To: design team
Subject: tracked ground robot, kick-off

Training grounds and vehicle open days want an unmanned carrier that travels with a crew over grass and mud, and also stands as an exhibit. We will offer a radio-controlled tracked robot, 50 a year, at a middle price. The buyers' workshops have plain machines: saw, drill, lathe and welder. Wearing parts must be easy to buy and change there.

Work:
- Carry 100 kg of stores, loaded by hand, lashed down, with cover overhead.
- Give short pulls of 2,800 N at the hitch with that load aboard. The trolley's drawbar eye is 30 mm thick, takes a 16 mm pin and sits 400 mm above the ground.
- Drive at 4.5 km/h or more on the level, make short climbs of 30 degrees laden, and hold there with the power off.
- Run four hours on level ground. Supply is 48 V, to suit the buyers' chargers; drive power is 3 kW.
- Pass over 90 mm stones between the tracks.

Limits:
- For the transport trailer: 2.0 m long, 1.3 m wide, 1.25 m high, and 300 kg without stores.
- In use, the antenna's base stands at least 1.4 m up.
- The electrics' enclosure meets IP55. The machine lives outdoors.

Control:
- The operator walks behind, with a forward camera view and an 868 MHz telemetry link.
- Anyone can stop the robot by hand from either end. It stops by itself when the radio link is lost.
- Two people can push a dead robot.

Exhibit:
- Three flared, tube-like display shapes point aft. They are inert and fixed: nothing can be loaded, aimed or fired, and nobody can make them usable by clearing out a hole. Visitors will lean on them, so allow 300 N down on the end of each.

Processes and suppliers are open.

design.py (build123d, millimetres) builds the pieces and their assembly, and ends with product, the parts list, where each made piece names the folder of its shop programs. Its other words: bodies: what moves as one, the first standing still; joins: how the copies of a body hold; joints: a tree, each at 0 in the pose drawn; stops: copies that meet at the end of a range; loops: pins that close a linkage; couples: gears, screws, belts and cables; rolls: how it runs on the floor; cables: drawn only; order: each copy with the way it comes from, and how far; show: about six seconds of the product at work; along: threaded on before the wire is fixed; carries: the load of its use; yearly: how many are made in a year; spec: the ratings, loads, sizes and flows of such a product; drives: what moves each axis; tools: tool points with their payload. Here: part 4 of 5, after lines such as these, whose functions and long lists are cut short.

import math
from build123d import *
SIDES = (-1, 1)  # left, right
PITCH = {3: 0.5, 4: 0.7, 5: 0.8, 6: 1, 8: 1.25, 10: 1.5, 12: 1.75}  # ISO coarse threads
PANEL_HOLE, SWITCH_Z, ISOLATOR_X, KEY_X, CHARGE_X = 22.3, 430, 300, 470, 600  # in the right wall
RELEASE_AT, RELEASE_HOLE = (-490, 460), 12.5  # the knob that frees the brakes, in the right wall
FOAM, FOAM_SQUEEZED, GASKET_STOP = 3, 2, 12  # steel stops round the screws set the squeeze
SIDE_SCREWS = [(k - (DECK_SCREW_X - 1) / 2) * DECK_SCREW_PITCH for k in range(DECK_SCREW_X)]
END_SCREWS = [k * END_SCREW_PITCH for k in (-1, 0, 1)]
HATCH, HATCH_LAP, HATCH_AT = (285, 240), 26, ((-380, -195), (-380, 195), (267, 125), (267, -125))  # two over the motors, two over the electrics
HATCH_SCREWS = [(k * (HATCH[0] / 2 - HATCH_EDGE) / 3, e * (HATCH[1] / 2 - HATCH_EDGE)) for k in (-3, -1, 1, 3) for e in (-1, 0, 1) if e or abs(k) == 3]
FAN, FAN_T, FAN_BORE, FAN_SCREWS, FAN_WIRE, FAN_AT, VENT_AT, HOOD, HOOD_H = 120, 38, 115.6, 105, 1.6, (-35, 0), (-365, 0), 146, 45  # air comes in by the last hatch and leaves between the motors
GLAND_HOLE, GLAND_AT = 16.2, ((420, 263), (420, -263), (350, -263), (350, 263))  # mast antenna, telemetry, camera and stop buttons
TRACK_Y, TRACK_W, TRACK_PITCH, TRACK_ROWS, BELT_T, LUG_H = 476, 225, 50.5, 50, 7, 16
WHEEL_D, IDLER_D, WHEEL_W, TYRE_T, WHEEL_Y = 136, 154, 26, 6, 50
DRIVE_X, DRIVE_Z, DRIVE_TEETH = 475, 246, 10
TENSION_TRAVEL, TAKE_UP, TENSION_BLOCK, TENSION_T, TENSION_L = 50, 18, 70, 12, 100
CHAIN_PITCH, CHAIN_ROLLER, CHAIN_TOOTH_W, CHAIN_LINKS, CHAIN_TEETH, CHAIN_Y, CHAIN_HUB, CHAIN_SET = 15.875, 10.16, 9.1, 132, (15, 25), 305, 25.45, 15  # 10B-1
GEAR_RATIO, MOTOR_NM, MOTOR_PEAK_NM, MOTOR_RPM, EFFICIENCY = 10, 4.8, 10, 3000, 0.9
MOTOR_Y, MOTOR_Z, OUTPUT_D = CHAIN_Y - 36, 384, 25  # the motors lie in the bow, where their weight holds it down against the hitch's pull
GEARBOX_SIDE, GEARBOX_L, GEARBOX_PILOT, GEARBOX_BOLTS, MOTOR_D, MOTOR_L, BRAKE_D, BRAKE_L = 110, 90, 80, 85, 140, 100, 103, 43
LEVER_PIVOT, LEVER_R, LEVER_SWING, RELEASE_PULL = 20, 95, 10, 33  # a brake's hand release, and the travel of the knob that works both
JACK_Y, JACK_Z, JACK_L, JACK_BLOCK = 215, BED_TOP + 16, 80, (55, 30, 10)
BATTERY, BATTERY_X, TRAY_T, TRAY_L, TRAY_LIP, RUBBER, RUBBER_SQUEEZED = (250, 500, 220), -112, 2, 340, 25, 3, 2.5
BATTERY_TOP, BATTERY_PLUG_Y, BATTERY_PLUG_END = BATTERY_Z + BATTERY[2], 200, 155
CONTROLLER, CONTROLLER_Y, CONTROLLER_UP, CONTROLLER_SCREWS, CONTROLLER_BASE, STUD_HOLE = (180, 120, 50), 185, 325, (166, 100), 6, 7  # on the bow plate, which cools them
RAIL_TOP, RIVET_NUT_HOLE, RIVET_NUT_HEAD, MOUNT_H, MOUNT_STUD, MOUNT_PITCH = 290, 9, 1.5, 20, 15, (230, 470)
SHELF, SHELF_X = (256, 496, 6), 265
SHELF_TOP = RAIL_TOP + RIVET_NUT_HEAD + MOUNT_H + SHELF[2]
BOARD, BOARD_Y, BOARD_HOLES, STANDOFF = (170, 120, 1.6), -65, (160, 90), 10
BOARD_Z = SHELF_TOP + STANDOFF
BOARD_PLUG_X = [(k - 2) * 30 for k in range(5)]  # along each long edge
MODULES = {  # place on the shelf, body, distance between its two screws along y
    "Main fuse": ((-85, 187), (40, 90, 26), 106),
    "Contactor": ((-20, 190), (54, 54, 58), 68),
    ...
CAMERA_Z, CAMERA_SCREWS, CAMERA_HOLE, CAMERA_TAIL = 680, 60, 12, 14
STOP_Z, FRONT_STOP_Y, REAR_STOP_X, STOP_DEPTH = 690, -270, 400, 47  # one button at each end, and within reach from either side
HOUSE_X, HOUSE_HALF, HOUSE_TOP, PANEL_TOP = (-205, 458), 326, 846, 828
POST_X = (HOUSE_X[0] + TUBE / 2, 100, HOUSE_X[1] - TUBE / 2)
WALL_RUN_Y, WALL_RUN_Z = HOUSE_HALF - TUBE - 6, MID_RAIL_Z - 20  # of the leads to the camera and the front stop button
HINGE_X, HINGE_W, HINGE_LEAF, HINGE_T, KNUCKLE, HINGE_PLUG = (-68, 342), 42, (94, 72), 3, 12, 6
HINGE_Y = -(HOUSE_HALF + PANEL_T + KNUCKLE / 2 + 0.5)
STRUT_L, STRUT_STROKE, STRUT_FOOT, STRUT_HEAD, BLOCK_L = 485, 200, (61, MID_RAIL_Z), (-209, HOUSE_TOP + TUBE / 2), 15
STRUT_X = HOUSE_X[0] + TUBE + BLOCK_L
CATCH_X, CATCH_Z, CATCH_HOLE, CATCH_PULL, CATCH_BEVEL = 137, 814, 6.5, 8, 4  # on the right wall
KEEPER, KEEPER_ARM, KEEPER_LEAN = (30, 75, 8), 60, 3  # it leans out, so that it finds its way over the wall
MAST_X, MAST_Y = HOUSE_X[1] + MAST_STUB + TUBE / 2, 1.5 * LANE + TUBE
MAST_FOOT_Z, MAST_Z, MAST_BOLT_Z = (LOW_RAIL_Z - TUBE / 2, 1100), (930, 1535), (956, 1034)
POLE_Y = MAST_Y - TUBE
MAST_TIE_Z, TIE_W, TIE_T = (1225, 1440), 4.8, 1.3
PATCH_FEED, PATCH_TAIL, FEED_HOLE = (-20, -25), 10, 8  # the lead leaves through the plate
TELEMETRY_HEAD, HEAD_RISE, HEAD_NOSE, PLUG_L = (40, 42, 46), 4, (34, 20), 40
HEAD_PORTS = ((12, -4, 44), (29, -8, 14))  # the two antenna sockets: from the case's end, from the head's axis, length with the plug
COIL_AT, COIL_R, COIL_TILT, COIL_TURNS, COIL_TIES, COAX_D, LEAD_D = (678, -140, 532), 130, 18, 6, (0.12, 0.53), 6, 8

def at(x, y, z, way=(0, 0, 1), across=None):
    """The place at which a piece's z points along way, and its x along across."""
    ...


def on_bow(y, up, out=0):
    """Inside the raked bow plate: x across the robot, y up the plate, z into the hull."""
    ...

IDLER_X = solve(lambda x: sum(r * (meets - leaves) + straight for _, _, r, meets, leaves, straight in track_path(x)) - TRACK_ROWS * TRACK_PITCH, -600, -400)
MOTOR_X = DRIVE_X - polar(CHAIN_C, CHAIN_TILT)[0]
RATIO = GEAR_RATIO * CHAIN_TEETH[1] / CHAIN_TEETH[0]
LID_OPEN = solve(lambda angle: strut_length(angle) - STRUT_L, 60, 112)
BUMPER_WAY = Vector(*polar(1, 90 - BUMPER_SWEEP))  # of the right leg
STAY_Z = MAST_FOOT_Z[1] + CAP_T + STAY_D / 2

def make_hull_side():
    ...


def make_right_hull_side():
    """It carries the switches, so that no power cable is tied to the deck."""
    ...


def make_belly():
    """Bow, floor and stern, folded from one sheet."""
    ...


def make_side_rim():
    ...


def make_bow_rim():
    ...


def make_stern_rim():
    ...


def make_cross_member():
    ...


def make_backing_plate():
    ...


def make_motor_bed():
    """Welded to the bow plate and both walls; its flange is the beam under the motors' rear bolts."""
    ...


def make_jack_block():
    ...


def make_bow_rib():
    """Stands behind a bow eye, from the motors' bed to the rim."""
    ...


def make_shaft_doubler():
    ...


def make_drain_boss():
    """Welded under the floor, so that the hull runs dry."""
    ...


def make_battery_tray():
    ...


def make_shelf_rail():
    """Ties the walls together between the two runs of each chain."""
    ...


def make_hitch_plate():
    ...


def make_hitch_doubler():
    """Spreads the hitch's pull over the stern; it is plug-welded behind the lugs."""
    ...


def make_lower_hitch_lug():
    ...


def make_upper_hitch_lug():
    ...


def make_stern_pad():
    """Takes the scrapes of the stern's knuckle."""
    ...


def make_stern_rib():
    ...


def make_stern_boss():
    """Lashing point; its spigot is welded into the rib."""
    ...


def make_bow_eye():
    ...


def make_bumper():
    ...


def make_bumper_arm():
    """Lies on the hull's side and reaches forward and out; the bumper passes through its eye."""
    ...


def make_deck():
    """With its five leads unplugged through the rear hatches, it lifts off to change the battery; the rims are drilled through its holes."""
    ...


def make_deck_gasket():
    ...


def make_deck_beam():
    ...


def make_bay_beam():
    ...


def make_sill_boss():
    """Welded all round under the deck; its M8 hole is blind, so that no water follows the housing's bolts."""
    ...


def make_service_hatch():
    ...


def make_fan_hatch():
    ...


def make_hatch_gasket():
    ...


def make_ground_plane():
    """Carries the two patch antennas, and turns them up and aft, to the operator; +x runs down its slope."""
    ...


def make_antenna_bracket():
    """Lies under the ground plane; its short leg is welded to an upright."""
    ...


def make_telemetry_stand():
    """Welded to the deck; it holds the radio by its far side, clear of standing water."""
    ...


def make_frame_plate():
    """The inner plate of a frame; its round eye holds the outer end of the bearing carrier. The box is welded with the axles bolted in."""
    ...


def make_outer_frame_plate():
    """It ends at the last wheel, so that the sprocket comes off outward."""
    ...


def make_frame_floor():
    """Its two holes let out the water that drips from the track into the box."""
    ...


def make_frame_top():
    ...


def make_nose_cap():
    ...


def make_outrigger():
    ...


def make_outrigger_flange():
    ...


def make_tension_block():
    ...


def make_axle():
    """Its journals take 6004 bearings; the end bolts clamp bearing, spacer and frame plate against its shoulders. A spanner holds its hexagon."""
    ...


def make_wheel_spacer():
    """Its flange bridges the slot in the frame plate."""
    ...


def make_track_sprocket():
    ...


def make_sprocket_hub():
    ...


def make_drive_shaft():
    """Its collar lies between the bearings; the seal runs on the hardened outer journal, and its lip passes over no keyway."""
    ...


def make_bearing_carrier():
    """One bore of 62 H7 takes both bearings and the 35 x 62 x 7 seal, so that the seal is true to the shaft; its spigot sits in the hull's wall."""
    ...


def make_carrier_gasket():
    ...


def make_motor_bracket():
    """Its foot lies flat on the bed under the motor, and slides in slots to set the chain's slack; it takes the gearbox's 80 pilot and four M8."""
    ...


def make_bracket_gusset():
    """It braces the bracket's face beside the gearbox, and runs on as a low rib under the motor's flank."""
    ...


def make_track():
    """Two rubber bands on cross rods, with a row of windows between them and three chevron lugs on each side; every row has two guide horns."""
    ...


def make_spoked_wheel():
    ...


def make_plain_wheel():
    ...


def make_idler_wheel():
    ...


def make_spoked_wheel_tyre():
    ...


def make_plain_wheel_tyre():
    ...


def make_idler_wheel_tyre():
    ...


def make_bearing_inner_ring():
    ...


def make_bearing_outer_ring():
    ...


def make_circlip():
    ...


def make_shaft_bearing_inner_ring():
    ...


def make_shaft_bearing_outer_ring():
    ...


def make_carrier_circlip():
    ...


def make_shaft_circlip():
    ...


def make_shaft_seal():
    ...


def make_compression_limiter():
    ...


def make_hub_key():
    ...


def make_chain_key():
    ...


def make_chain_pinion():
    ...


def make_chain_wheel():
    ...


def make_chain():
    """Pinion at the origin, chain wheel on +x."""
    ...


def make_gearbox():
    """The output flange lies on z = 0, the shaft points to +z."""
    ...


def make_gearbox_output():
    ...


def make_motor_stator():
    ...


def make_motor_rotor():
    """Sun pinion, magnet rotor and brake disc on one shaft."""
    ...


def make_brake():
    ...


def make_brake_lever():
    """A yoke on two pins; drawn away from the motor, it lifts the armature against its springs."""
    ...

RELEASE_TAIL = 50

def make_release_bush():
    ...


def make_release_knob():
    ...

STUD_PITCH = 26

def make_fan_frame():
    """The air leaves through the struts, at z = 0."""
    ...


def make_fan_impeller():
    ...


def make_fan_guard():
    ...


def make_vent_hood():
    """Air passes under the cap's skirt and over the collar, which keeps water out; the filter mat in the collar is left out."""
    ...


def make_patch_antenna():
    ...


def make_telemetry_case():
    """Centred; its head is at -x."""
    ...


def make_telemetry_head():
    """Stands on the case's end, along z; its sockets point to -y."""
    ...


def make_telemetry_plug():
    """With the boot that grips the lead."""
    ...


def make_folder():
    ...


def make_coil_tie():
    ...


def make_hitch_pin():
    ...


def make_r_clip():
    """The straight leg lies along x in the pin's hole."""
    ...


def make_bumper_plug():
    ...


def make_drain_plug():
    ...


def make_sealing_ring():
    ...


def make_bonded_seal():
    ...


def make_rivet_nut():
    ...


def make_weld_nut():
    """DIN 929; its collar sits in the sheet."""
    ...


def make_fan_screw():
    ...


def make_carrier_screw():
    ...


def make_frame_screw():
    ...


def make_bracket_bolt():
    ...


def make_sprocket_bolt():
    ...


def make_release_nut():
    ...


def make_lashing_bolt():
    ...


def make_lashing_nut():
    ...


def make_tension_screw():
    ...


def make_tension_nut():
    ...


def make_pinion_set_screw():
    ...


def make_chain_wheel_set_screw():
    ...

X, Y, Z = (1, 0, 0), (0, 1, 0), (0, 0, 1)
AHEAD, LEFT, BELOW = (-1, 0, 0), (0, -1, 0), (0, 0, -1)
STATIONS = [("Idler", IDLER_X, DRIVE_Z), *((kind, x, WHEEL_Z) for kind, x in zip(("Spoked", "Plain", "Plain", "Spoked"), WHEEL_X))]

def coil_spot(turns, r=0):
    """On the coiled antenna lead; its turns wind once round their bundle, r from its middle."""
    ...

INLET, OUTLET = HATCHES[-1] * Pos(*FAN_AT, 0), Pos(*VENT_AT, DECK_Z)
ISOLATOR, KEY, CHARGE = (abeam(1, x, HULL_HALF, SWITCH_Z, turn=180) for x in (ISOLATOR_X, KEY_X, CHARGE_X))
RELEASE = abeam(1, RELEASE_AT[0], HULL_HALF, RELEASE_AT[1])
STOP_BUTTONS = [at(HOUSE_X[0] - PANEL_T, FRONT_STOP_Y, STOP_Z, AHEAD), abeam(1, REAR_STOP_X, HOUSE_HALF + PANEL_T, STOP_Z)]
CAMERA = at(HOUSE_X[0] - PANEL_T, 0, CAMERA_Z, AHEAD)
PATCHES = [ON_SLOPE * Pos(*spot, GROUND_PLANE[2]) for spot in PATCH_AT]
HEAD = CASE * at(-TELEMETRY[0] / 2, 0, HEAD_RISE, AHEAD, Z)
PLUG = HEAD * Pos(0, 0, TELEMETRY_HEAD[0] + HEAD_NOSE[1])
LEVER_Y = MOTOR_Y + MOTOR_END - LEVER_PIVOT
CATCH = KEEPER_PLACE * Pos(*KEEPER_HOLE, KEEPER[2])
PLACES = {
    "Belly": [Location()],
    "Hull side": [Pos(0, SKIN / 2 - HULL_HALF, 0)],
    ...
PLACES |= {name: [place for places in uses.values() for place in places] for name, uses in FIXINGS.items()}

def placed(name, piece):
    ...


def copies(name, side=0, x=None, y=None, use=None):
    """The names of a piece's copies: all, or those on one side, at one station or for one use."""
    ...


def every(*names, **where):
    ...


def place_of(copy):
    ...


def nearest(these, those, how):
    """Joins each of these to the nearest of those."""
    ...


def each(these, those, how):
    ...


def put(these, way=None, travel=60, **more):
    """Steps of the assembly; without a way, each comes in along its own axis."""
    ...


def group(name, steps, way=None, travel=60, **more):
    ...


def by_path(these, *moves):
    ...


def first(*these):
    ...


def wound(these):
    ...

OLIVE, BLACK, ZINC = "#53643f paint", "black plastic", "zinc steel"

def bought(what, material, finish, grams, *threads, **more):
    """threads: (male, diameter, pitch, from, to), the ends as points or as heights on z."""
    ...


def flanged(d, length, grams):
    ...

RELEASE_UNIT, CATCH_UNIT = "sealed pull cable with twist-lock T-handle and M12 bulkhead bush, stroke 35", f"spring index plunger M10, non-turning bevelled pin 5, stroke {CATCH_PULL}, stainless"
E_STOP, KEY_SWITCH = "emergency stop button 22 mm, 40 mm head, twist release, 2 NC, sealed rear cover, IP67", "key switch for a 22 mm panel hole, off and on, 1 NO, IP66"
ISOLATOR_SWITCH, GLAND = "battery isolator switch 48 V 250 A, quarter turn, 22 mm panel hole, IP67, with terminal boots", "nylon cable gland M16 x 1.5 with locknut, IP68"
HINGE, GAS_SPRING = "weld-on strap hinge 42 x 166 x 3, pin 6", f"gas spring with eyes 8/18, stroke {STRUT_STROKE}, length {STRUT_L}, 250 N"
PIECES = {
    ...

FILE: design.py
    "Key switch": bought(KEY_SWITCH, "zinc", "chrome", 36, (True, 22, 1.5, -2, -16)),
    "Key switch contacts": bought(KEY_SWITCH, "PA6", "grey plastic", 20),
    "Isolator": bought(ISOLATOR_SWITCH, "PA6", BLACK, 210, (True, 22, 1.5, 10, -2)),
    "Isolator handle": bought(ISOLATOR_SWITCH, "PA6", "red plastic", 20),
    "Charge socket": bought("charging socket 58 V 20 A with cap, 22 mm panel hole", "PA6", BLACK, 45, (True, 22, 1.5, 0, -14)),
    "Panel nut": bought("thin panel nut M22x1.5, hexagon 27, 5 thick, brass", "brass", "brass", 11, (False, 22, 1.5, 0, 5)),
    "Cable gland": bought(GLAND, "PA6", BLACK, 6.4, (True, 16, 1.5, 0, -7)),
    "Gland nut": bought(GLAND, "PA6", BLACK, 1.3, (False, 16, 1.5, 0, 5)),
    "Rubber mount": bought(f"rubber buffer mount 20 x 20 M6, stud {MOUNT_STUD} mm and tapped hole", "rubber on steel plates", "black rubber", 18, (True, 6, 1, 0, -MOUNT_STUD), (False, 6, 1, MOUNT_H, MOUNT_H - 7)),
    "Standoff": bought("brass board standoff M3 x 10, male-female", "brass", "brass", 2.2, (True, 3, 0.5, -0.75, -6), (False, 3, 0.5, STANDOFF, STANDOFF - 6)),
    "Coil tie": bought("cable tie 4.8 x 200, nylon, 220 N", "PA6", "white plastic", 0.6, flexible=True),
    "Mast tie": bought("cable tie 4.8 x 250, nylon, 220 N", "PA6", BLACK, 0.8, flexible=True),
    "Pouch tie": bought("cable tie 4.8 x 250, nylon, 220 N", "PA6", BLACK, 0.9, flexible=True),
    "Hinge lower leaf": bought(HINGE, "mild steel S235", OLIVE, 115),
    "Hinge upper leaf": bought(HINGE, "mild steel S235", OLIVE, 80),
    "Gas spring tube": bought(GAS_SPRING, "mild steel S235", "black paint", 158),
    "Gas spring rod": bought(GAS_SPRING, "steel C45", "chrome", 115),
    "Shoulder screw": bought("ISO 7379 socket shoulder screw M6, shoulder 8 x 12", "alloy steel 12.9", "blackened steel", 11.9, (True, 6, 1, -14.6, -23)),
    "Wing nut": bought("wing nut M6 with nylon insert, zinc steel", "steel", ZINC, 8, (False, 6, 1, 0, 7.8)),
    "Hitch pin": bought("clevis pin ISO2341 B 16 x 80, 4 mm cross hole, zinc-plated", "steel", ZINC, 140),
    "R clip": bought("R-clip 3.2 mm, for 12 to 16 mm pin, DIN11024, zinc-plated", "spring steel", ZINC, 8, flexible=True),
    "Bumper plug": bought("tube end plug or cap, plug for round tube 30 x 2", "LDPE", BLACK, 4),
    "Drain plug": bought("screw plug DIN908 M12x1.5, steel, hexagon socket 6", "mild steel S235", ZINC, 13.4, (True, 12, 1.5, -2.25, -12)),
    "Sealing ring": bought("flat sealing ring DIN 7603 12 x 15.5 x 1.5, copper, for M12", "copper", "copper", 1),
    "Rivet nut": bought("blind rivet nut M6 with a flat head, for sheet to 3, steel, as set", "steel", ZINC, 4.3, (False, 6, 1, -3.5, -10)),
    "Weld nut": bought("hexagon weld nut M8, DIN 929", "mild steel S235", OLIVE, 5.3, (False, 8, 1.25, -0.9, 5.6)),
    "Weld stud": bought("capacitor discharge weld stud M5 x 16, steel", "mild steel S235", "bright steel", 2.1, (True, 5, 0.8, 16, 2)),
    "Flange nut": bought("serrated flange nut M5, class 8, zinc plated, DIN 6923", "steel", ZINC, 1.8, (False, 5, 0.8, 0, 5)),
    "Lashing eye": bought("eye bolt M8 x 16, ring to DIN 580, zinc plated, with locking patch", "steel", ZINC, 48, (True, 8, 1.25, -2.5, -16)),
    "Catch body": bought(CATCH_UNIT, "stainless steel 303", "bright steel", 16, (True, 10, 1.5, 0, -KEEPER[2])),
    "Catch pin": bought(CATCH_UNIT, "stainless steel 303", BLACK, 9),
    "Bonded seal": bought("self-centring bonded seal for M12, 22 x 1.5, steel with a nitrile lip", "steel", ZINC, 2.8),
    "Gasket stop": bought(f"steel spacer washer 6.4 x {GASKET_STOP} x {FOAM_SQUEEZED}, zinc plated", "steel", ZINC, 1.3),
    "Sealing screw": bought("button-head sealing screw M6 x 10 with an O-ring under its head and a locking patch", "steel", OLIVE, 3.3, (True, 6, 1, -1, -10)),
    "Deck screw": bought("countersunk sealing screw M5 x 10, head to DIN 965, with an O-ring under its head and a locking patch", "steel", OLIVE, 1.8, (True, 5, 0.8, -3, -10)),
    "Carrier screw": bought("socket-head sealing screw M6 x 20 with an O-ring under its head and a locking patch", "steel", ZINC, 6.5, (True, 6, 1, -2, -20)),
    "M8 bolt": flanged(8, 16, 15),
    "Bracket bolt": flanged(8, 20, 16.7),
    "Sprocket bolt": flanged(8, 35, 22.6),
    "M12 bolt": flanged(12, 20, 42),
    "Lashing bolt": {"bought": "ISO4017 M10x70", "finish": OLIVE},
    "Lashing nut": {"bought": "ISO7040 M10", "finish": OLIVE},
    # Of these, all without a lock nut are set with medium threadlocker
    **{name: {"bought": what} for name, what in {
        "M3 screw": "ISO4762 M3x6", "M4 screw": "ISO4762 M4x10", "M5 screw": "ISO4762 M5x10", "M6 screw": "ISO7380 M6x12", "Frame screw": "ISO7380 M6x16", "Fan screw": "ISO4762 M4x50", "Dummy screw": "ISO10642 M8x70",
        "Tension screw": f"ISO4017 M12x{TENSION_L}", "Mast bolt": "ISO4017 M6x50", "Stud": "ROD M12x50",
        "Jack screw": f"ISO4017 M8x{JACK_L}", "Jack nut": "ISO4032 M8", "Release nut": "ISO4032 M12", "Pinion set screw": "ISO4026 M6x12", "Chain wheel set screw": "ISO4026 M6x20",
        "Tension nut": "ISO4032 M12", "M5 clinch nut": "CLINCH M5", "M6 clinch nut": "CLINCH M6"}.items()},
}

# What moves

SIDE_NAME = {-1: "left", 1: "right"}
BODIES, JOINTS, COUPLES, STOPS, DRIVES = {"hull": []}, [], [], [], []
BACK_OFF, SLACKEN = 360 * TENSION_TRAVEL / PITCH[12], 360 * 2


def joint(name, kind, on, copies, at, axis, **more):
    BODIES[name] = copies
    JOINTS.append({"name": name, "type": kind, "on": on, "moves": name, "at": list(at), "axis": list(axis), **more})


def wheel_stations(side):
    """Name, kind and place of each wheel of a track."""
    return [(f"{SIDE_NAME[side]} {'idler' if kind == 'Idler' else f'road wheel {k}'} {where}", kind, x, side * (TRACK_Y + e * WHEEL_Y), z) for k, (kind, x, z) in enumerate(STATIONS) for where, e in (("inner", -1), ("outer", 1))]


joint("brake release", "slide", "hull", copies("Release knob"), RELEASE.position, Y, range=[0, RELEASE_PULL], holds_by=every("Release knob", "Release bush"))
joint("fan", "hinge", "hull", copies("Fan impeller"), INLET.position, Z)
for s, side in SIDE_NAME.items():
    drive, track, (wheel_key, pinion_key) = f"{side} sprocket", copies("Track", s)[0], copies("Chain key", s)
    joint(drive, "hinge", "hull", [*every("Drive shaft", "Track sprocket", "Sprocket hub", "Compression limiter", "Sprocket bolt", "Hub key", "Shaft circlip", "Chain wheel", "Chain wheel set screw", "Shaft bearing inner ring", side=s), wheel_key], (DRIVE_X, s * TRACK_Y, DRIVE_Z), Y)
    joint(f"{side} pinion", "hinge", "hull", [*every("Gearbox output", "Chain pinion", "Pinion set screw", side=s), pinion_key], (MOTOR_X, s * CHAIN_Y, MOTOR_Z), Y)
    joint(f"{side} rotor", "hinge", "hull", copies("Motor rotor", s), (MOTOR_X, s * MOTOR_Y, MOTOR_Z), Y)
    COUPLES += [{"follows": f"{side} pinion", "drive": drive, "between": every("Chain pinion", "Chain wheel", side=s), "belt": copies("Chain", s)[0]},
                {"follows": f"{side} rotor", "drive": f"{side} pinion", "ratio": GEAR_RATIO, "between": every("Motor rotor", "Gearbox output", side=s), "unit": True}]
    DRIVES.append({"joint": drive, "by": every("Motor stator", "Motor rotor", side=s), "rated": round(MOTOR_NM * RATIO * EFFICIENCY), "peak": round(MOTOR_PEAK_NM * RATIO * EFFICIENCY), "speed": round(6 * MOTOR_RPM / RATIO), "brake": True})
    joint(f"{side} brake lever", "hinge", "hull", copies("Brake lever", s), (MOTOR_X, s * LEVER_Y, MOTOR_Z), (s, 0, 0), range=[0, LEVER_SWING])
    COUPLES.append({"follows": f"{side} brake lever", "drive": "brake release", "ratio": LEVER_SWING / RELEASE_PULL, "cable": True})
    jack, jam, locked = f"{side} tension screw", f"{side} lock nut", every("Tension nut", "Tension block", side=s)
    joint(jack, "screw", "hull", copies("Tension screw", s), place_of(copies("Tension screw", s)[0]).position, X, pitch=PITCH[12], range=[0, BACK_OFF], after={jam: SLACKEN}, holds_by=locked)
    joint(jam, "screw", jack, locked[:1], place_of(locked[0]).position, X, pitch=PITCH[12], range=[0, SLACKEN], holds_by=locked)
    # The track's pull ends the slide at 0; as the track stretches, slot and screw give TAKE_UP more ahead
    slide, axle = f"{side} tensioner", copies("Axle", s, IDLER_X)[0]
    joint(slide, "slide", "hull", every("Axle", "Wheel spacer", "Bearing inner ring", "M12 bolt", side=s, x=IDLER_X), (IDLER_X, s * TRACK_Y, DRIVE_Z), X, range=[0, TENSION_TRAVEL], after={jack: BACK_OFF},
          holds_by=[axle, copies("Frame plate", s)[0]])  # the axle's end bolts clamp the plates
    STOPS.append({"joint": slide, "at": TENSION_TRAVEL, "between": [axle, copies("Frame plate", s)[0]]})
    for name, kind, x, y, z in wheel_stations(s):  # track and chain stand among the hull's copies, though they run round their wheels
        joint(name, "hinge", slide if kind == "Idler" else "hull", every(f"{kind} wheel", f"{kind} wheel tyre", "Bearing outer ring", "Circlip", x=x, y=y), (x, y, z), Y)
        COUPLES.append({"follows": name, "drive": drive, "between": [BODIES[name][1], copies("Track sprocket", s)[0]], "belt": track})

STRUT_AT = [(STRUT_X + 6, *end) for end in (STRUT_FOOT, STRUT_HEAD)]
joint("lid", "hinge", "hull", [*every("Lid side rail", "Lid cross rail", "Rafter", "Gable", "Roof", "Hinge upper leaf", "Lid keeper", "Catch body"), "Tapped block-2", "Shoulder screw-2"], (HINGE_X[0], HINGE_Y, HOUSE_TOP), X,
      range=[0, round(LID_OPEN, 1)], after={"lid catch": CATCH_PULL}, holds_by=every("Gas spring rod", "Gas spring tube"))
joint("lid catch", "slide", "lid", copies("Catch pin"), CATCH.position, Plane(CATCH).z_dir, range=[0, CATCH_PULL], holds_by=every("Catch pin", "Catch body"))
joint("gas spring rod", "hinge", "hull", copies("Gas spring rod"), STRUT_AT[0], X)
joint("gas spring tube", "slide", "gas spring rod", copies("Gas spring tube"), STRUT_AT[1], Plane(PLACES["Gas spring rod"][0]).z_dir)
STOPS += [{"joint": "lid", "at": 0, "between": ["Lid side rail-2", "Top rail-2"]}, {"joint": "lid", "at": round(LID_OPEN, 1), "between": every("Gas spring rod", "Gas spring tube")}]

# What is joined

WALLS, SIDE_PANELS = every("Hull side", "Right hull side"), every("Side panel", "Right side panel")
STOPS_ON_RIMS = zip(copies("Gasket stop", use="deck"), [rim for rim in copies("Side rim") for _ in SIDE_SCREWS] + [rim for rim in every("Bow rim", "Stern rim") for _ in END_SCREWS])
HATCH_STOPS = {hatch: copies("Gasket stop", use="hatches")[k * len(HATCH_SCREWS):][:len(HATCH_SCREWS)] for k, hatch in enumerate(every("Service hatch", "Fan hatch"))}
RACK_RAILS = ["Short rack rail-1", *copies("Rack rail"), "Short rack rail-2"]
RACK_POSTS = [*copies("Post", -1, POST_X[2]), *copies("Upright"), *copies("Post", 1, POST_X[2])]
JOINS = [
    *each(every("Belly", "Motor bed", "Shelf rail"), WALLS, "weld"),
    *nearest(every("Side rim", "Backing plate", "Shaft doubler", "Bumper arm"), WALLS, "weld"),
    *each(every("Bow rim", "Stern rim", "Motor bed", "Bow rib", "Drain boss", "Hitch plate", "Hitch doubler", "Stern pad", "Stern rib", "Bow eye"), copies("Belly"), "weld"),
    *each(copies("Belly"), copies("Weld stud", use="controllers"), "weld"),
    *each(every("Weld nut", "Jack block", "Bow rib"), copies("Motor bed"), "weld"),
    *nearest(copies("Bracket gusset"), copies("Motor bracket"), "weld"),
    *each(every("Bow rim", "Stern rim"), copies("Side rim"), "weld"),  # dressed flush under the gasket
    *nearest(copies("Backing plate"), copies("Cross member"), "weld"),
    *each(copies("Battery tray"), copies("Cross member")[:2], "weld"),
    *each(every("Lower hitch lug", "Upper hitch lug"), copies("Hitch plate"), "weld"),
    *nearest(copies("Stern boss"), copies("Stern rib"), "weld"),
    *each(copies("Bumper"), copies("Bumper arm"), "weld"),
    *each(copies("Bumper plug"), copies("Bumper"), "press"),
    *nearest(copies("Rivet nut"), copies("Shelf rail"), "crimp"),
    *each(copies("Deck"), every("Deck beam", "Bay beam", "Sill boss", "Telemetry stand"), "weld"),
    *[[stop, rim, "glue"] for stop, rim in STOPS_ON_RIMS],  # so that they stay put when the deck is lifted
    *[[stop, hatch, "glue"] for hatch, stops in HATCH_STOPS.items() for stop in stops],
    *[[hood, sheet, "glue"] for hood, sheet in zip(copies("Vent hood"), every("Fan hatch", "Deck"))],  # bedded in polyurethane sealant
    *[weld for s in SIDES for weld in each(every("Outrigger", "Tension block", "Frame floor", "Frame top", "Nose cap", side=s), every("Frame plate", "Outer frame plate", side=s), "weld")],
    *nearest(copies("Outrigger"), copies("Outrigger flange"), "weld"),
    *nearest(copies("Nose cap"), copies("Tension block"), "weld"),
    *nearest(copies("Bearing outer ring"), every("Idler wheel", "Spoked wheel", "Plain wheel"), "press"),
    *nearest(copies("Compression limiter"), copies("Track sprocket"), "press"),
    *nearest(copies("Shaft bearing inner ring"), copies("Drive shaft"), "press"),
    *nearest(copies("Shaft seal"), copies("Bearing carrier"), "press"),
    *nearest(copies("M5 clinch nut", use="guards"), every("Left chain guard", "Right chain guard"), "press"),
    *each(copies("M5 clinch nut", use="camera"), copies("Front panel"), "press"),
    *each(copies("M5 clinch nut", use="lead guard"), copies("Lead guard"), "press"),
    *[[channel, wall, "weld"] for channel, wall in zip(copies("Lead channel"), SIDE_PANELS)],
    *each(copies("M6 clinch nut", use="hatches"), copies("Deck"), "press"),
    *each(copies("M6 clinch nut", use="straps"), copies("Battery tray"), "press"),
    *nearest(copies("Strap pad"), copies("Battery strap"), "glue"),
    *[weld for s, wall in zip(SIDES, SIDE_PANELS) for weld in each([*every("Sill", "Top rail", side=s), wall], copies("Post", s), "weld")],
    *[weld for s, wall in zip(SIDES, SIDE_PANELS) for weld in each(every("Sill", "Top rail", side=s), [wall], "weld")],
    *[weld for x in POST_X for weld in each(copies("Cross rail", x=x), copies("Post", x=x), "weld")],
    *each(copies("Front panel"), copies("Post", x=POST_X[0]), "weld"),
    *each(copies("Upright"), copies("Cross rail", x=POST_X[2]), "weld"),
    *[[rail, post, "weld"] for k, rail in enumerate(RACK_RAILS) for post in RACK_POSTS[k:k + 2]],
    *nearest(every("Upright cap", "Antenna bracket"), copies("Upright"), "weld"),
    *nearest(copies("M5 clinch nut", use="ground plane"), copies("Antenna bracket"), "press"),
    *each(copies("Patch antenna"), copies("Ground plane"), "glue"),
    *nearest([*copies("Rack block"), "Tapped block-1"], [*copies("Cross rail"), *RACK_RAILS], "weld"),
    *nearest(copies("Rack sleeve"), copies("Rack block"), "weld"),
    *[[stub, rail, "weld"] for stub, rail in zip(copies("Mast stub"), [*copies("Cross rail", x=POST_X[2]), RACK_RAILS[-1]])],
    *each(every("Mast stub", "Mast cap"), copies("Mast foot"), "weld"),
    *each(every("Mast cap", "Stay lug"), copies("Stay"), "weld"),
    ["Stay lug-1", "Top rail-2", "weld"],
    ["Tapped block-3", "Mast pole-1", "weld"],
    *each(copies("Hinge lower leaf"), ["Side panel-1"], "weld"),
    *each(every("Lid side rail", "Gable"), copies("Lid cross rail"), "weld"),
    *nearest(every("Rafter", "Lid side rail"), copies("Gable"), "weld"),
    *each(every("Gable", "Rafter"), copies("Roof"), "weld"),
    ["Lid keeper-1", "Gable-2", "weld"],
    ["Tapped block-2", "Lid cross rail-1", "weld"],
    *each(copies("Hinge upper leaf"), ["Gable-1"], "weld"),
    *each(copies("Mast tie"), copies("Mast pole"), "tie"),
    *each(copies("Pouch tie"), ["Pouch-1", RACK_RAILS[0]], "tie"),
    ["Folder-1", "Deck-1", "rests"],
    *each(copies("Folder"), copies("Sealing screw", -1, HATCH_AT[0][0] + HATCH_SCREWS[0][0]), "rests"),
    ["Battery mat-1", "Battery tray-1", "glue"],
    ["Isolator handle-1", "Isolator-1", "press"],  # a removable key that a bayonet holds in its switch
    ["Hitch pin-1", "Upper hitch lug-1", "rests"],
    ["R clip-1", "Hitch pin-1", "clamp"],
]

# Cables
#
# 48 V, 125 A   battery plug + > main fuse > isolator > contactor > both motor controllers; battery plug - > minus bar > both controllers (all 25 mm2)
# 48 V, 20 A    contactor's input > fuse box (25 mm2, which the main fuse guards) > 20 A fuse > charge socket > minus bar (6 mm2); the socket is dead while the isolator is open
# 48 V, 10 A    fuse box > 10 A fuse > converter > minus bar; 3 A fuse > the board's precharge relay > 47 ohm resistor > controllers
# 12 V, 10 A    converter > the board's 8 A fuse > contactor coil, both brakes, fan and radio (6.3 A in all); radio > camera and telemetry radio
# Motors        each on three phases (16 mm2, 80 A peak) and a Hall and thermistor cable from its own controller, which draws 50 A at most, and less from 120 C in the winding
# Brakes        2.1 A each from a MOSFET on the board; their springs apply them when the current stops; a switch at each hand release bars driving
# Stop circuit  two channels through both stop buttons, the first also through the key switch, each to a relay with a watchdog timer of its own;
#               the relays' contacts, in series, feed contactor, precharge relay, brakes and the controllers' enable wire; the contactor's mirror contact is read back
# Fan           0.55 A from a MOSFET on the board
# CAN           board > left controller > right controller; board > the battery's management board
# Antennas      radio > whip on the mast; telemetry radio > each of its two patches, the left one by a long lead that lies coiled
# The leads of mast antenna, telemetry radio, camera, stop buttons and fan end in plugs under the rear hatches
# The thin cables have as many cores as their plugs have pins; their ties are left out but for those at the stern and on the mast


def run(d, corners):
    """Points and directions along straights that are joined by bends of a little over three diameters."""
    spots = [Vector(*corner) for corner in corners]
    ways = [(b - a).normalized() for a, b in zip(spots, spots[1:])]
    marks = [(spots[0], ways[0])]
    for spot, before, after in zip(spots[1:], ways, ways[1:]):
        back = 3.3 * d * math.tan(math.radians(before.get_angle(after)) / 2)
        marks += [(spot - before * back, before), (spot + after * back, after)]
    return [*marks, (spots[-1], ways[-1])]


def curve(*spots):
    """Points and directions along a lead that lies slack."""
    spots = [Vector(*spot) for spot in spots]
    return [(spot, ((spot - before).normalized() + (after - spot).normalized()).normalized()) for before, spot, after in zip(spots, spots[1:], spots[2:])]


def cable(d, colour, *corners, marks=None, bodies=()):
    """bodies: those that carry its first marks."""
    marks = marks or run(d, corners)
    return {"d": d, "finish": f"{colour} rubber", "through": [[body, [round(v, 1) for v in spot], [round(v, 3) for v in way]] for body, (spot, way) in zip([*bodies, *["hull"] * len(marks)], marks)]}


def terminal(module, k=0, count=1, up=0, dx=0, dy=0):
    """On the k-th stud or plug of a unit on the shelf, so far above its body."""
    (x, y), (_, width, height), _ = MODULES[module]
    return SHELF_X + x + dx, y + (k - (count - 1) / 2) * width / count + dy, SHELF_TOP + height + up


def board_plug(edge, k, dx=0):
    """A plug of the board's power edge (1) or signal edge (-1), and the point at which its cable turns away."""
    x, z = SHELF_X + BOARD_PLUG_X[k] + dx, BOARD_Z + BOARD[2] + 3
    return (x, BOARD_Y + edge * (BOARD[1] / 2 - 6), z), (x, BOARD_Y + edge * (BOARD[1] / 2 + 30), z)


def behind(place, depth, dx=0, dy=0):
    """So far behind the sheet in which a switch sits."""
    return tuple((place * Pos(dx, dy, -depth)).position)


def rise(point, z):
    return point, (*point[:2], z)


def at_bow(y, up, out):
    """From the middle of the motor controllers' bases; their studs lie 35 up the plate, their plugs 38 down."""
    return tuple(on_bow(y, CONTROLLER_UP + up, out).position)


def forward(y, y_ahead, z_ahead):
    """Over the battery, and on between the two brakes."""
    return (BATTERY_X + 160, y, BATTERY_TOP + 8), (BATTERY_X - 140, y, BATTERY_TOP + 8), (MOTOR_X + 80, y_ahead, z_ahead)


PLUS, MINUS = ((BATTERY_X + BATTERY_PLUG_END, BATTERY_PLUG_Y + e * 13, BATTERY_TOP + 13) for e in (1, -1))
STUD_Y, TRUNK_Y, TRUNK_Z = 2 * STUD_PITCH, 22, BATTERY_TOP + 14  # a controller's plus lies to the left of its middle, its minus to the right
BOX_Y, BOX_Z = MOTOR_Y - GEARBOX_L - MOTOR_L / 2 + 38, MOTOR_Z + MOTOR_D / 2 + 9  # outer end of a motor's terminal box
ANTENNA_GLAND, TELEMETRY_GLAND, CAMERA_GLAND, STOP_GLAND = GLAND_AT
LEVER_TIPS = [Vector(MOTOR_X, s * LEVER_Y, MOTOR_Z + LEVER_R) for s in SIDES]
SHEATH = run(5, [LEVER_TIPS[1] + Vector(0, 1.5, 0), LEVER_TIPS[1] + Vector(0, 130, 0), (RELEASE_AT[0], 235, RELEASE_AT[1] + 10), behind(RELEASE, RELEASE_TAIL + 25), behind(RELEASE, RELEASE_TAIL)])
COIL = [(place.position, -Plane(place).z_dir) for place in (coil_spot(k / 16, COAX_D + 0.4) for k in range(16 * COIL_TURNS - 7, 0, -1))]
FEEDS = [patch * at(*PATCH_FEED, -PATCH_TAIL, BELOW) for patch in PATCHES]
PORTS = [HEAD * at(up, -TELEMETRY_HEAD[1] / 2 - reach, along, LEFT) for along, up, reach in HEAD_PORTS]
CABLES = [
    # Power
    cable(10, "red", PLUS, (95, *PLUS[1:]), terminal("Main fuse", 1, 2, 9, dx=-45), terminal("Main fuse", 1, 2, 9, dx=-4)),
    cable(10, "black", MINUS, (85, *MINUS[1:]), terminal("Minus bar", 2, 3, 9, dx=-50), terminal("Minus bar", 2, 3, 9, dx=-4)),
    cable(10, "red", *rise(terminal("Main fuse", 0, 2, 14), SWITCH_Z), behind(ISOLATOR, 140, 15), behind(ISOLATOR, 58.5, 15)),
    cable(10, "red", behind(ISOLATOR, 58.5, -15), behind(ISOLATOR, 166, -15), terminal("Contactor", 0, 2, 9, dx=30), terminal("Contactor", 0, 2, 9, dx=4)),
    cable(10, "red", terminal("Contactor", 0, 2, 9, dy=-4), terminal("Contactor", 0, 2, 20, dy=-45), terminal("Fuse box", 0, 4, 55, dy=-30), terminal("Fuse box", 0, 4, 8)),
    cable(10, "red", terminal("Contactor", 1, 2, 9, dx=-4), terminal("Contactor", 1, 2, 9, dx=-95), (150, TRUNK_Y, TRUNK_Z), (MOTOR_X - 60, TRUNK_Y, TRUNK_Z), at_bow(TRUNK_Y, 35, 46), at_bow(CONTROLLER_Y - STUD_Y - 3, 35, 46)),
    cable(10, "black", *rise(terminal("Minus bar", 0, 3, 14), 440), (110, -TRUNK_Y, 440), (40, -TRUNK_Y, TRUNK_Z), (MOTOR_X - 60, -TRUNK_Y, TRUNK_Z), at_bow(-TRUNK_Y, 35, 46), at_bow(STUD_Y + 3 - CONTROLLER_Y, 35, 46)),
    *[cable(10, colour, *[at_bow(s * CONTROLLER_Y + e * STUD_Y, up, 46) for s, up in ((1, 35 - 3 * e), (1, 35 - 38 * e), (-1, 35 - 38 * e), (-1, 35 - 3 * e))]) for e, colour in ((-1, "red"), (1, "black"))],
    *[cable(8, colour, at_bow(s * (CONTROLLER_Y + k * STUD_PITCH), 35, 50), at_bow(s * (CONTROLLER_Y + k * STUD_PITCH), 35, 75), (MOTOR_X + 14 * k, s * (BOX_Y + 58 + 14 * k), BOX_Z), (MOTOR_X + 14 * k, s * BOX_Y, BOX_Z))
      for s in SIDES for k, colour in enumerate(("yellow", "green", "blue"), -1)],
    *[cable(5, "grey", at_bow(s * (CONTROLLER_Y + 35), -38, 48), at_bow(s * (CONTROLLER_Y + 35), -38, 72), (MOTOR_X - 65, s * (BOX_Y - 16), BOX_Z), (MOTOR_X - 22, s * (BOX_Y - 16), BOX_Z)) for s in SIDES],
    # Charging, 12 V supply and precharge
    cable(5, "red", *rise(terminal("Fuse box", 3, 4, 8), 405), behind(CHARGE, 110, 0, 4), behind(CHARGE, 30, 0, 4)),
    cable(5, "black", *rise(terminal("Minus bar", 1, 3, 14), 424), (430, 84, 424), behind(CHARGE, 130, 0, -4), behind(CHARGE, 30, 0, -4)),
    cable(4, "red", *rise(terminal("Fuse box", 1, 4, 8), 414), *rise(terminal("Converter", 1, 2, 8), 414)[::-1]),
    cable(4, "black", terminal("Converter", 1, 2, 5, dx=-7), terminal("Converter", 1, 2, 5, dx=-55), terminal("Minus bar", 1, 3, 9, dx=30), terminal("Minus bar", 1, 3, 9, dx=4)),
    cable(6, "black", *board_plug(1, 2), (board_plug(1, 2)[1][0], 32, 390), *rise(terminal("Converter", 0, 2, 8), 390)[::-1]),
    cable(4, "red", *board_plug(1, 3, 3), (320, 40, 375), (375, 150, 375), terminal("Fuse box", 2, 4, 5, dx=35), terminal("Fuse box", 2, 4, 5, dx=7)),
    cable(4, "red", *board_plug(1, 3, -3), (300, 35, 368), (300, 150, 368), *rise(terminal("Precharge resistor", 0, 2, 14), 368)[::-1]),
    cable(4, "red", *rise(terminal("Precharge resistor", 1, 2, 14), terminal("Contactor", up=11)[2]), terminal("Contactor", 1, 2, 11, dx=4)),
    # Coils, switches and signals
    cable(5, "black", board_plug(1, 1)[0], (board_plug(1, 1)[0][0], terminal("Contactor", dy=-25)[1], board_plug(1, 1)[0][2])),
    cable(4, "yellow", *board_plug(1, 4), (420, 60, 400), behind(KEY, 110), behind(KEY, 45)),
    *[cable(5, "black", board_plug(1, 0, 3 * s)[0], Vector(board_plug(1, 0, 3 * s)[1]) + Vector(0, 4 * s, 0), (110, 44 + 4 * s, 345), *forward(50 + 4 * s, 8 * s, MOTOR_Z - 25), (MOTOR_X + 40, 30 * s, MOTOR_Z - 25), (MOTOR_X + 9, 30 * s, MOTOR_Z - 25)) for s in SIDES],
    cable(5, "violet", *board_plug(-1, 0), (110, -150, 345), *forward(-50, -8, MOTOR_Z + 6), (MOTOR_X - 60, -8, MOTOR_Z + 6), at_bow(-8, -42, 43), at_bow(50 - CONTROLLER_Y, -42, 43)),
    cable(5, "violet", at_bow(50 - CONTROLLER_Y, -35, 40), at_bow(-90, -35, 40), at_bow(0, -20, 25), at_bow(90, -35, 40), at_bow(CONTROLLER_Y - 50, -35, 40)),
    cable(5, "violet", *board_plug(-1, 1), (170, -BATTERY_PLUG_Y, 365), (60, -BATTERY_PLUG_Y, BATTERY_TOP + 8), (BATTERY_X + BATTERY[0] / 2 - 10, -BATTERY_PLUG_Y, BATTERY_TOP + 8)),
    cable(4, "black", *board_plug(-1, 2), (262, -160, 400), (150, -120, 415), (150, -200, 430), behind(INLET, 65, 0, -80), behind(INLET, FAN_T - 2, 0, -80), behind(INLET, FAN_T - 2, 0, -FAN / 2)),  # its loop lets the hatch be lifted
    cable(5, "grey", *board_plug(-1, 3), (295, -160, 385), *rise(terminal("Radio", 3, 4, 8), 385)[::-1]),
    cable(5, "yellow", *board_plug(-1, 4), (400, -150, 380), (410, 180, 450), *rise((*STOP_GLAND, 450), 620), behind(STOP_BUTTONS[1], 85, 0, 6), behind(STOP_BUTTONS[1], STOP_DEPTH, 0, 6)),
    cable(5, "yellow", behind(STOP_BUTTONS[1], STOP_DEPTH, 0, -6), behind(STOP_BUTTONS[1], 72, 0, -6), (300, WALL_RUN_Y, WALL_RUN_Z), (-138, WALL_RUN_Y, WALL_RUN_Z), (-138, -200, WALL_RUN_Z),
          behind(STOP_BUTTONS[0], 68), behind(STOP_BUTTONS[0], STOP_DEPTH)),
    cable(5, "black", *rise(terminal("Radio", 1, 4, 8), 425), *rise((*CAMERA_GLAND, 440), 620), (300, -WALL_RUN_Y, WALL_RUN_Z), (-165, -WALL_RUN_Y, WALL_RUN_Z), (-165, -100, WALL_RUN_Z), behind(CAMERA, 41), behind(CAMERA, CAMERA_TAIL)),
    cable(5, "black", *rise(terminal("Radio", 2, 4, 8), 440), (425, -180, 440), (425, 200, 440), *rise((*ANTENNA_GLAND, 440), 600), (MAST_X + 14, ANTENNA_GLAND[1] - 10, 620), (MAST_X + 13, MAST_Y + 4, 720),
          (MAST_X + 13, MAST_Y + 4, STAY_Z + 20), (MAST_X, POLE_Y + 13, MAST_TIE_Z[0] - 30), (MAST_X, POLE_Y + 13, MAST_TIE_Z[0] + 30), (MAST_X, POLE_Y + 36, sum(MAST_TIE_Z) / 2), (MAST_X, POLE_Y + 13, MAST_TIE_Z[1] - 30),
          (MAST_X, POLE_Y + 13, MAST_Z[1] + 20), (MAST_X, POLE_Y + 9, MAST_Z[1] + 40)),
    cable(LEAD_D, "black", *rise(terminal("Radio", 0, 4, 8), 405), *rise((*TELEMETRY_GLAND, 420), 575), (400, -120, 575), behind(PLUG, -PLUG_L - 90), behind(PLUG, -PLUG_L)),
    cable(COAX_D, "black", marks=[
        *run(COAX_D, [behind(FEEDS[0], 0), behind(FEEDS[0], -26), (472, -248, 548), (472, -252, 612), (520, -258, 590)])[:-1],
        *curve((500, -256, 599), (538, -258, 574), (570, -236, 558), (596, -190, 545), (630, -142, 535), (686, -108, 531), (736, -84, 522), (776, -74, 504), (796, -88, 490)), *COIL,
        *curve(COIL[-1][0], (552, -135, 573), behind(PORTS[0], -10)), (PORTS[0].position, -Plane(PORTS[0]).z_dir)]),
    cable(4, "red", behind(FEEDS[1], 0), behind(FEEDS[1], -16), (476, -108, 560), (476, -108, 606), behind(PORTS[1], -30), behind(PORTS[1], 0)),
    # The brake release: its wire draws the left lever, and its sheath pushes the right one
    cable(5, "black", marks=SHEATH, bodies=["right brake lever"]),
    cable(2, "grey", marks=[(behind(RELEASE, RELEASE_TAIL - 5), Vector(LEFT)), *[(spot, -way) for spot, way in SHEATH[:0:-1]], *[(tip, Vector(LEFT)) for tip in LEVER_TIPS[::-1]]],
          bodies=["brake release", *["hull"] * (len(SHEATH) - 1), "right brake lever", "left brake lever"]),
]

# Order of assembly


def bearing_carrier(s):
    """Shaft, bearings and seal are put together on the bench, and go into the wall as one."""
    out, side = (0, s, 0), SIDE_NAME[s]
    inner, outer = zip(copies("Shaft bearing inner ring", s), copies("Shaft bearing outer ring", s))
    steps = first(*copies("Bearing carrier", s)) + group(f"{side} shaft", first(*copies("Drive shaft", s)) + put(inner, (0, -s, 0), 90) + put(outer, out, 95), out, 170)
    steps += put(copies("Carrier circlip", s), out, 80) + put(copies("Shaft seal", s), out, 80)
    return put(copies("Carrier gasket", s), travel=10) + group(f"{side} carrier", steps, out, 75) + [step for screw in copies("Carrier screw", s) for step in by_path([screw], (0, -90 * s, 0), (0, 0, 400))]


def track_frame(s):
    out, inboard = (0, s, 0), (0, -s, 0)
    steps = first(*copies("Frame plate", s)) + put(copies("Outrigger", s), out, 130) + put(copies("Outrigger flange", s), inboard)
    steps += [step for name in ("Frame floor", "Frame top", "Tension block", "Nose cap", "Outer frame plate") for step in put(copies(name, s), out)]
    steps += group(f"{SIDE_NAME[s]} tension screw", first(*copies("Tension screw", s)) + put(copies("Tension nut", s), AHEAD, 90), X, 90)
    steps += put(copies("Axle", s)[:1], AHEAD) + put(copies("Axle", s)[1:], BELOW) + put(copies("Wheel spacer", s))
    for name, kind, x, y, z in wheel_stations(s):
        disc, tyre, race, clip = BODIES[name]
        way = tuple(Plane(place_of(disc)).z_dir)
        steps += group(name, first(disc, tyre) + put([race, *copies("Bearing inner ring", x=x, y=y)], way, 25) + put([clip], way, 20), way, 30)
    return group(f"{SIDE_NAME[s]} track frame", steps + put(copies("M12 bolt", s, use="axles"), travel=30), out, 70) + put(copies("Frame screw", s), travel=20) + [
        step for these in (copies("Bonded seal", s), copies("M12 bolt", s, use="frames")) for step in by_path(these, (0, -40 * s, 0), (8, 0, 0), (0, 0, 400))]

def drive_train(s):
    out, inboard, side = (0, s, 0), (0, -s, 0), SIDE_NAME[s]
    wheel_key, pinion_key = copies("Chain key", s)
    motor = first(*every("Gearbox", "Gearbox output", "Motor stator", "Motor rotor", "Brake", "Brake lever", side=s))
    motor += group(f"{side} bracket", first(*copies("Motor bracket", s)) + put(copies("Bracket gusset", s), Z), out, 170) + put(copies("M8 bolt", s, use="gearboxes"), travel=20)
    motor += put([pinion_key], travel=10) + put(copies("Chain pinion", s), out) + put(copies("Pinion set screw", s), travel=20)
    return [
        *put([*copies("Hub key", s), wheel_key], travel=10), *put(copies("Sprocket hub", s), out), *put(copies("Shaft circlip", s), out, 10),
        *group(f"{side} sprocket", first(*copies("Track sprocket", s)) + put(copies("Compression limiter", s), travel=30), out), *put(copies("Sprocket bolt", s), travel=40),
        *put(copies("Chain wheel", s), inboard), *put(copies("Chain wheel set screw", s), travel=25),
        *group(f"{side} motor", motor, Z, 200), *wound(copies("Chain", s)),  # laid round its wheels and closed with a connecting link
        *group(f"{side} jack", first(*copies("Jack screw", s)) + put(copies("Jack nut", s), AHEAD, 75), X, 70), *put(copies("Bracket bolt", s), travel=30),  # the jack sets 15 mm of slack, then the bolts are tightened
        *group(f"{side} guard", first(*copies(f"{side.title()} chain guard")) + put(copies("M5 clinch nut", s, use="guards"), travel=5), Z, 60), *put(copies("M5 screw", s, use="guards"), travel=15),
        *by_path(copies("Chain cover", s), (0, 0, 20), (0, -30 * s, 0), (0, 0, 200)), *put(copies("M6 screw", s, use="chain covers"), travel=15),
        *wound(copies("Track", s)),  # endless: worked on from the side with the idler drawn back and the outer wheels off
    ]


def by_side(*names, way, travel=60):
    """From outboard (way 1) or from inboard (way -1)."""
    return [step for name in names for s in SIDES for step in put(copies(name, s), (0, s * way, 0), travel)]


def one_by_one(*names, way=Z, travel=60):
    return [step for name in names for step in put(copies(name), way, travel)]


HULL_STEPS = [
    *first("Belly-1"), *put(WALLS[:1], LEFT), *put(WALLS[1:], Y), *by_side("Shaft doubler", way=1), *put([*copies("Backing plate"), *copies("Weld stud", use="controllers")]), *put(copies("Drain boss"), BELOW),
    *put(copies("Hitch doubler"), AHEAD), *one_by_one("Cross member", "Shelf rail", travel=400), *group("battery tray", first("Battery tray-1") + put(copies("M6 clinch nut", use="straps"), travel=5), Z, 300),
    *group("motor bed", first("Motor bed-1") + put(every("Weld nut", "Jack block"), travel=10), Z, 200), *one_by_one("Bow rib", "Side rim", "Bow rim", "Stern rim"),
    *put(every("Hitch plate", "Stern pad")), *one_by_one("Lower hitch lug", "Upper hitch lug", "Stern rib", way=X), *by_side("Stern boss", way=-1), *one_by_one("Bow eye", way=AHEAD),
    *put(["Bumper-1"], AHEAD), *[step for s in SIDES for step in put(copies("Bumper arm", s), (BUMPER_WAY.X, s * BUMPER_WAY.Y, 0))],
    *put(copies("Bumper plug"), travel=20), *put(copies("Rivet nut"), travel=20), *put(copies("Sealing ring"), travel=10), *put(copies("Drain plug"), travel=20),
    *put(copies("Lashing bolt"), travel=75), *put(copies("Lashing nut"), travel=25), *put(copies("Hitch pin"), travel=85), *put(copies("R clip"), LEFT, 45),
    *put(copies("Motor controller"), travel=20), *put(copies("Flange nut", use="controllers"), travel=15),
]
SWITCH_STEPS = [
    *put(every("Key switch", "Charge socket"), travel=35), *by_path(copies("Isolator"), (0, -40, 0), (0, 0, 200)), *put(copies("Panel nut")[2:], travel=35), *put(copies("Isolator handle"), travel=15), *put(copies("Key switch contacts"), LEFT, 20),
    *put(every("Release bush", "Release knob"), travel=55), *put(copies("Release nut"), travel=50),
]
SHELF_STEPS = [
    *first("Shelf-1"), *put(every(*MODULES, "Standoff")), *put(copies("M4 screw", use="modules"), travel=15), *put(copies("Board")), *put(copies("M3 screw"), travel=10),
    *put(copies("Board cover")), *put(copies("M4 screw", use="cover"), travel=15),
]
DECK_STEPS = [
    *first("Deck-1"), *put(every("Deck beam", "Bay beam", "Sill boss"), BELOW), *put([*copies("Telemetry stand"), *copies("M6 clinch nut", use="hatches"), *copies("Cable gland")], travel=10), *put(copies("Gland nut"), travel=10),
    *put(["Vent hood-2"]), *put(copies("M4 screw", use="outlet"), travel=15),
]
FAN_STEPS = [*put(["Vent hood-1"]), *put(every("Fan frame", "Fan impeller"), BELOW), *put(copies("Fan guard"), BELOW), *put(copies("Fan screw"), travel=55)]
HOUSING_STEPS = [
    *first("Sill-1"), *put(copies("Post", -1), Z), *put(copies("Cross rail"), Y), *put(copies("Post", 1), Y), *put(["Sill-2"], BELOW), *one_by_one("Upright", "Upright cap"), *put(RACK_RAILS, X),
    *one_by_one("Top rail", "Rack block", "Rack sleeve"), *put(SIDE_PANELS[:1], LEFT), *put(SIDE_PANELS[1:], Y), *by_side("Lead channel", way=-1),
    *group("front panel", first("Front panel-1") + put(copies("M5 clinch nut", use="camera"), travel=5), AHEAD), *put(["Tapped block-1"]),
    *one_by_one("Mast stub", "Mast foot", way=X), *put(copies("Stay lug"), Y), *one_by_one("Mast cap", "Stay"),
    *[step for k, bracket in enumerate(copies("Antenna bracket")) for step in group(bracket.lower(), first(bracket) + put(copies("M5 clinch nut", use="ground plane")[k::2], travel=5), X)],
]
LID_STEPS = [
    *first("Lid cross rail-1"), *put(copies("Lid side rail"), X), *put(["Lid cross rail-2"], X), *put(["Tapped block-2"]), *by_side("Gable", way=1), *one_by_one("Rafter", "Roof"), *put(copies("Lid keeper")),
    *put(every("Gas spring tube", "Gas spring rod"), BELOW, 200), *by_path(["Shoulder screw-2"], (30, 0, 0), (0, 0, -200)),
]
ORDER = [
    *HULL_STEPS,
    *[step for s in SIDES for step in bearing_carrier(s) + track_frame(s) + drive_train(s)],
    *put(copies("Rubber mount"), travel=20), *group("shelf", SHELF_STEPS, Z, 200), *put(copies("M6 screw", use="shelf"), travel=15), *SWITCH_STEPS,
    *one_by_one("Battery mat", "Battery", travel=300), *[step for s in SIDES for step in group(f"{SIDE_NAME[s]} strap", first(*copies("Battery strap", s)) + put(copies("Strap pad", s), BELOW), Z, 300)], *put(copies("Sealing screw", use="straps"), travel=15),
    *put(copies("Deck gasket")), *put(copies("Gasket stop", use="deck"), travel=10),
    *group("deck", DECK_STEPS, Z), *put(copies("Deck screw"), travel=15),
    *put(copies("Hatch gasket")), *[step for hatch, stops in HATCH_STOPS.items() for step in group(hatch.lower(), first(hatch) + put(stops, BELOW, 10) + FAN_STEPS * hatch.startswith("Fan"), Z)],
    *put(copies("Sealing screw", use="hatches"), travel=15),
    *group("housing", HOUSING_STEPS, Z), *put(copies("M8 bolt", use="sills"), travel=20), *[step for s in SIDES for step in by_path(copies("Lashing eye", s), (0, 0, 40), (0, -60 * s, 0), (0, 0, 400))], *put(copies("Camera")), *put(copies("M5 screw", use="camera"), travel=15),
    *[step for k, way in ((1, X), (2, LEFT)) for step in put([f"Stop button-{k}", f"Stop button head-{k}"], travel=20) + put([f"Panel nut-{k}"], way, 20) + put([f"Stop button contacts-{k}"], way, 20)],
    *group("lead guard", first("Lead guard-1") + put(copies("M5 clinch nut", use="lead guard"), travel=5), X, 90), *put(copies("M5 screw", use="lead guard"), travel=15),
    *group("panel antenna", first("Ground plane-1") + put(copies("Patch antenna"), travel=15), X), *put(copies("M5 screw", use="ground plane"), travel=15),
    *put(every("Telemetry case", "Telemetry head", "Telemetry plug"), Z), *put(copies("M5 screw", use="telemetry"), travel=15),
    *put(copies("Dummy bar"), Z), *put(copies("Dummy screw"), travel=75), *put(copies("Stud")), *put(copies("Dummy collar")), *put(copies("Dummy flare")),
    # The hinges are welded on before the paint; the lid then stands open while the housing is filled and the gas spring is fitted at its full length
    *group("lid", LID_STEPS, path=[[0, 0, 130], [0, -700, 0]]), *[step for k in (1, 2) for step in put([f"Hinge lower leaf-{k}", f"Hinge upper leaf-{k}"], LEFT)],
    *by_path(["Shoulder screw-1"], (30, 0, 0), (0, 60, 50), (-200, 0, 0)), *put(every("Catch body", "Catch pin"), travel=20),
    *group("mast", first("Mast pole-1") + put(["Tapped block-3"]) + put(copies("Antenna")), X), *put(copies("Mast bolt")), *put(copies("Wing nut"), travel=25),
    *put(copies("Folder")), *put(copies("Pouch"), X), *[{"put": [tie], "in_place": "tied"} for tie in every("Mast tie", "Pouch tie", "Coil tie")],
]


if __name__ == "__main__":
    assembly = Compound(children=[
        *placed("Belly", make_belly()),  # Belly
        *placed("Hull side", make_hull_side()),  # Hull side
        *placed("Right hull side", make_right_hull_side()),  # Right hull side
        *placed("Side rim", make_side_rim()),  # Side rim
        *placed("Bow rim", make_bow_rim()),  # Bow rim
        *placed("Stern rim", make_stern_rim()),  # Stern rim
        *placed("Cross member", make_cross_member()),  # Cross member
        *placed("Backing plate", make_backing_plate()),  # Backing plate
        *placed("Motor bed", make_motor_bed()),  # Motor bed
        *placed("Weld nut", make_weld_nut()),  # Weld nut
        *placed("Jack block", make_jack_block()),  # Jack block
        *placed("Bow rib", make_bow_rib()),  # Bow rib
        *placed("Shaft doubler", make_shaft_doubler()),  # Shaft doubler
        *placed("Drain boss", make_drain_boss()),  # Drain boss
        *placed("Battery tray", make_battery_tray()),  # Battery tray
        *placed("Shelf rail", make_shelf_rail()),  # Shelf rail
        *placed("Hitch plate", make_hitch_plate()),  # Hitch plate
        *placed("Hitch doubler", make_hitch_doubler()),  # Hitch doubler
        *placed("Lower hitch lug", make_lower_hitch_lug()),  # Lower hitch lug
        *placed("Upper hitch lug", make_upper_hitch_lug()),  # Upper hitch lug
        *placed("Stern pad", make_stern_pad()),  # Stern pad
        *placed("Stern rib", make_stern_rib()),  # Stern rib
        *placed("Stern boss", make_stern_boss()),  # Stern boss
        *placed("Bow eye", make_bow_eye()),  # Bow eye
        *placed("Bumper", make_bumper()),  # Bumper
        *placed("Bumper arm", make_bumper_arm()),  # Bumper arm
        *placed("Bumper plug", make_bumper_plug()),  # Bumper plug
        *placed("Hitch pin", make_hitch_pin()),  # Hitch pin
        *placed("R clip", make_r_clip()),  # R clip
        *placed("Lashing bolt", make_lashing_bolt()),  # Lashing bolt
        *placed("Lashing nut", make_lashing_nut()),  # Lashing nut
        *placed("Drain plug", make_drain_plug()),  # Drain plug
        *placed("Sealing ring", make_sealing_ring()),  # Sealing ring
        *placed("Rivet nut", make_rivet_nut()),  # Rivet nut
        *placed("Deck", make_deck()),  # Deck
        *placed("Deck gasket", make_deck_gasket()),  # Deck gasket
        *placed("Deck beam", make_deck_beam()),  # Deck beam
        *placed("Bay beam", make_bay_beam()),  # Bay beam
        *placed("Sill boss", make_sill_boss()),  # Sill boss
        *placed("Service hatch", make_service_hatch()),  # Service hatch
        *placed("Fan hatch", make_fan_hatch()),  # Fan hatch
        *placed("Fan frame", make_fan_frame()),  # Fan frame
        *placed("Fan impeller", make_fan_impeller()),  # Fan impeller
        *placed("Fan guard", make_fan_guard()),  # Fan guard
        *placed("Fan screw", make_fan_screw()),  # Fan screw
        *placed("Vent hood", make_vent_hood()),  # Vent hood
        *placed("Hatch gasket", make_hatch_gasket()),  # Hatch gasket
        *placed("Ground plane", make_ground_plane()),  # Ground plane
        *placed("Antenna bracket", make_antenna_bracket()),  # Antenna bracket
        *placed("Patch antenna", make_patch_antenna()),  # Patch antenna
        *placed("Telemetry stand", make_telemetry_stand()),  # Telemetry stand
        *placed("Telemetry case", make_telemetry_case()),  # Telemetry case
        *placed("Telemetry head", make_telemetry_head()),  # Telemetry head
        *placed("Telemetry plug", make_telemetry_plug()),  # Telemetry plug
        *placed("Coil tie", make_coil_tie()),  # Coil tie
        *placed("Folder", make_folder()),  # Folder
        *placed("Frame plate", make_frame_plate()),  # Frame plate
        *placed("Outer frame plate", make_outer_frame_plate()),  # Outer frame plate
        *placed("Frame floor", make_frame_floor()),  # Frame floor
        *placed("Frame top", make_frame_top()),  # Frame top
        *placed("Nose cap", make_nose_cap()),  # Nose cap
        *placed("Outrigger", make_outrigger()),  # Outrigger
        *placed("Outrigger flange", make_outrigger_flange()),  # Outrigger flange
        *placed("Bonded seal", make_bonded_seal()),  # Bonded seal
        *placed("Tension block", make_tension_block()),  # Tension block
        *placed("Tension screw", make_tension_screw()),  # Tension screw
        *placed("Tension nut", make_tension_nut()),  # Tension nut
        *placed("Axle", make_axle()),  # Axle
        *placed("Wheel spacer", make_wheel_spacer()),  # Wheel spacer
        *placed("Idler wheel", make_idler_wheel()),  # Idler wheel
        *placed("Idler wheel tyre", make_idler_wheel_tyre()),  # Idler wheel tyre
        *placed("Spoked wheel", make_spoked_wheel()),  # Spoked wheel
        *placed("Spoked wheel tyre", make_spoked_wheel_tyre()),  # Spoked wheel tyre
        *placed("Plain wheel", make_plain_wheel()),  # Plain wheel
        *placed("Plain wheel tyre", make_plain_wheel_tyre()),  # Plain wheel tyre
        *placed("Bearing inner ring", make_bearing_inner_ring()),  # Bearing inner ring
        *placed("Bearing outer ring", make_bearing_outer_ring()),  # Bearing outer ring
        *placed("Circlip", make_circlip()),  # Circlip
        *placed("Track", make_track()),  # Track
        *placed("Track sprocket", make_track_sprocket()),  # Track sprocket
        *placed("Sprocket hub", make_sprocket_hub()),  # Sprocket hub
        *placed("Compression limiter", make_compression_limiter()),  # Compression limiter
        *placed("Sprocket bolt", make_sprocket_bolt()),  # Sprocket bolt
        *placed("Hub key", make_hub_key()),  # Hub key
        *placed("Drive shaft", make_drive_shaft()),  # Drive shaft
        *placed("Shaft circlip", make_shaft_circlip()),  # Shaft circlip
        *placed("Shaft bearing inner ring", make_shaft_bearing_inner_ring()),  # Shaft bearing inner ring
        *placed("Shaft bearing outer ring", make_shaft_bearing_outer_ring()),  # Shaft bearing outer ring
        *placed("Bearing carrier", make_bearing_carrier()),  # Bearing carrier
        *placed("Carrier circlip", make_carrier_circlip()),  # Carrier circlip
        *placed("Carrier gasket", make_carrier_gasket()),  # Carrier gasket
        *placed("Carrier screw", make_carrier_screw()),  # Carrier screw
        *placed("Frame screw", make_frame_screw()),  # Frame screw
        *placed("Shaft seal", make_shaft_seal()),  # Shaft seal
        *placed("Chain wheel", make_chain_wheel()),  # Chain wheel
        *placed("Chain wheel set screw", make_chain_wheel_set_screw()),  # Chain wheel set screw
        *placed("Chain pinion", make_chain_pinion()),  # Chain pinion
        *placed("Pinion set screw", make_pinion_set_screw()),  # Pinion set screw
        *placed("Chain key", make_chain_key()),  # Chain key
        *placed("Chain", make_chain()),  # Chain
        *placed("Gearbox", make_gearbox()),  # Gearbox
        *placed("Gearbox output", make_gearbox_output()),  # Gearbox output
        *placed("Motor stator", make_motor_stator()),  # Motor stator
        *placed("Motor rotor", make_motor_rotor()),  # Motor rotor
        *placed("Brake", make_brake()),  # Brake
        *placed("Brake lever", make_brake_lever()),  # Brake lever
        *placed("Release bush", make_release_bush()),  # Release bush
        *placed("Release knob", make_release_knob()),  # Release knob
        *placed("Release nut", make_release_nut()),  # Release nut
        *placed("Motor bracket", make_motor_bracket()),  # Motor bracket
        *placed("Bracket gusset", make_bracket_gusset()),  # Bracket gusset
        *placed("Bracket bolt", make_bracket_bolt()),  # Bracket bolt
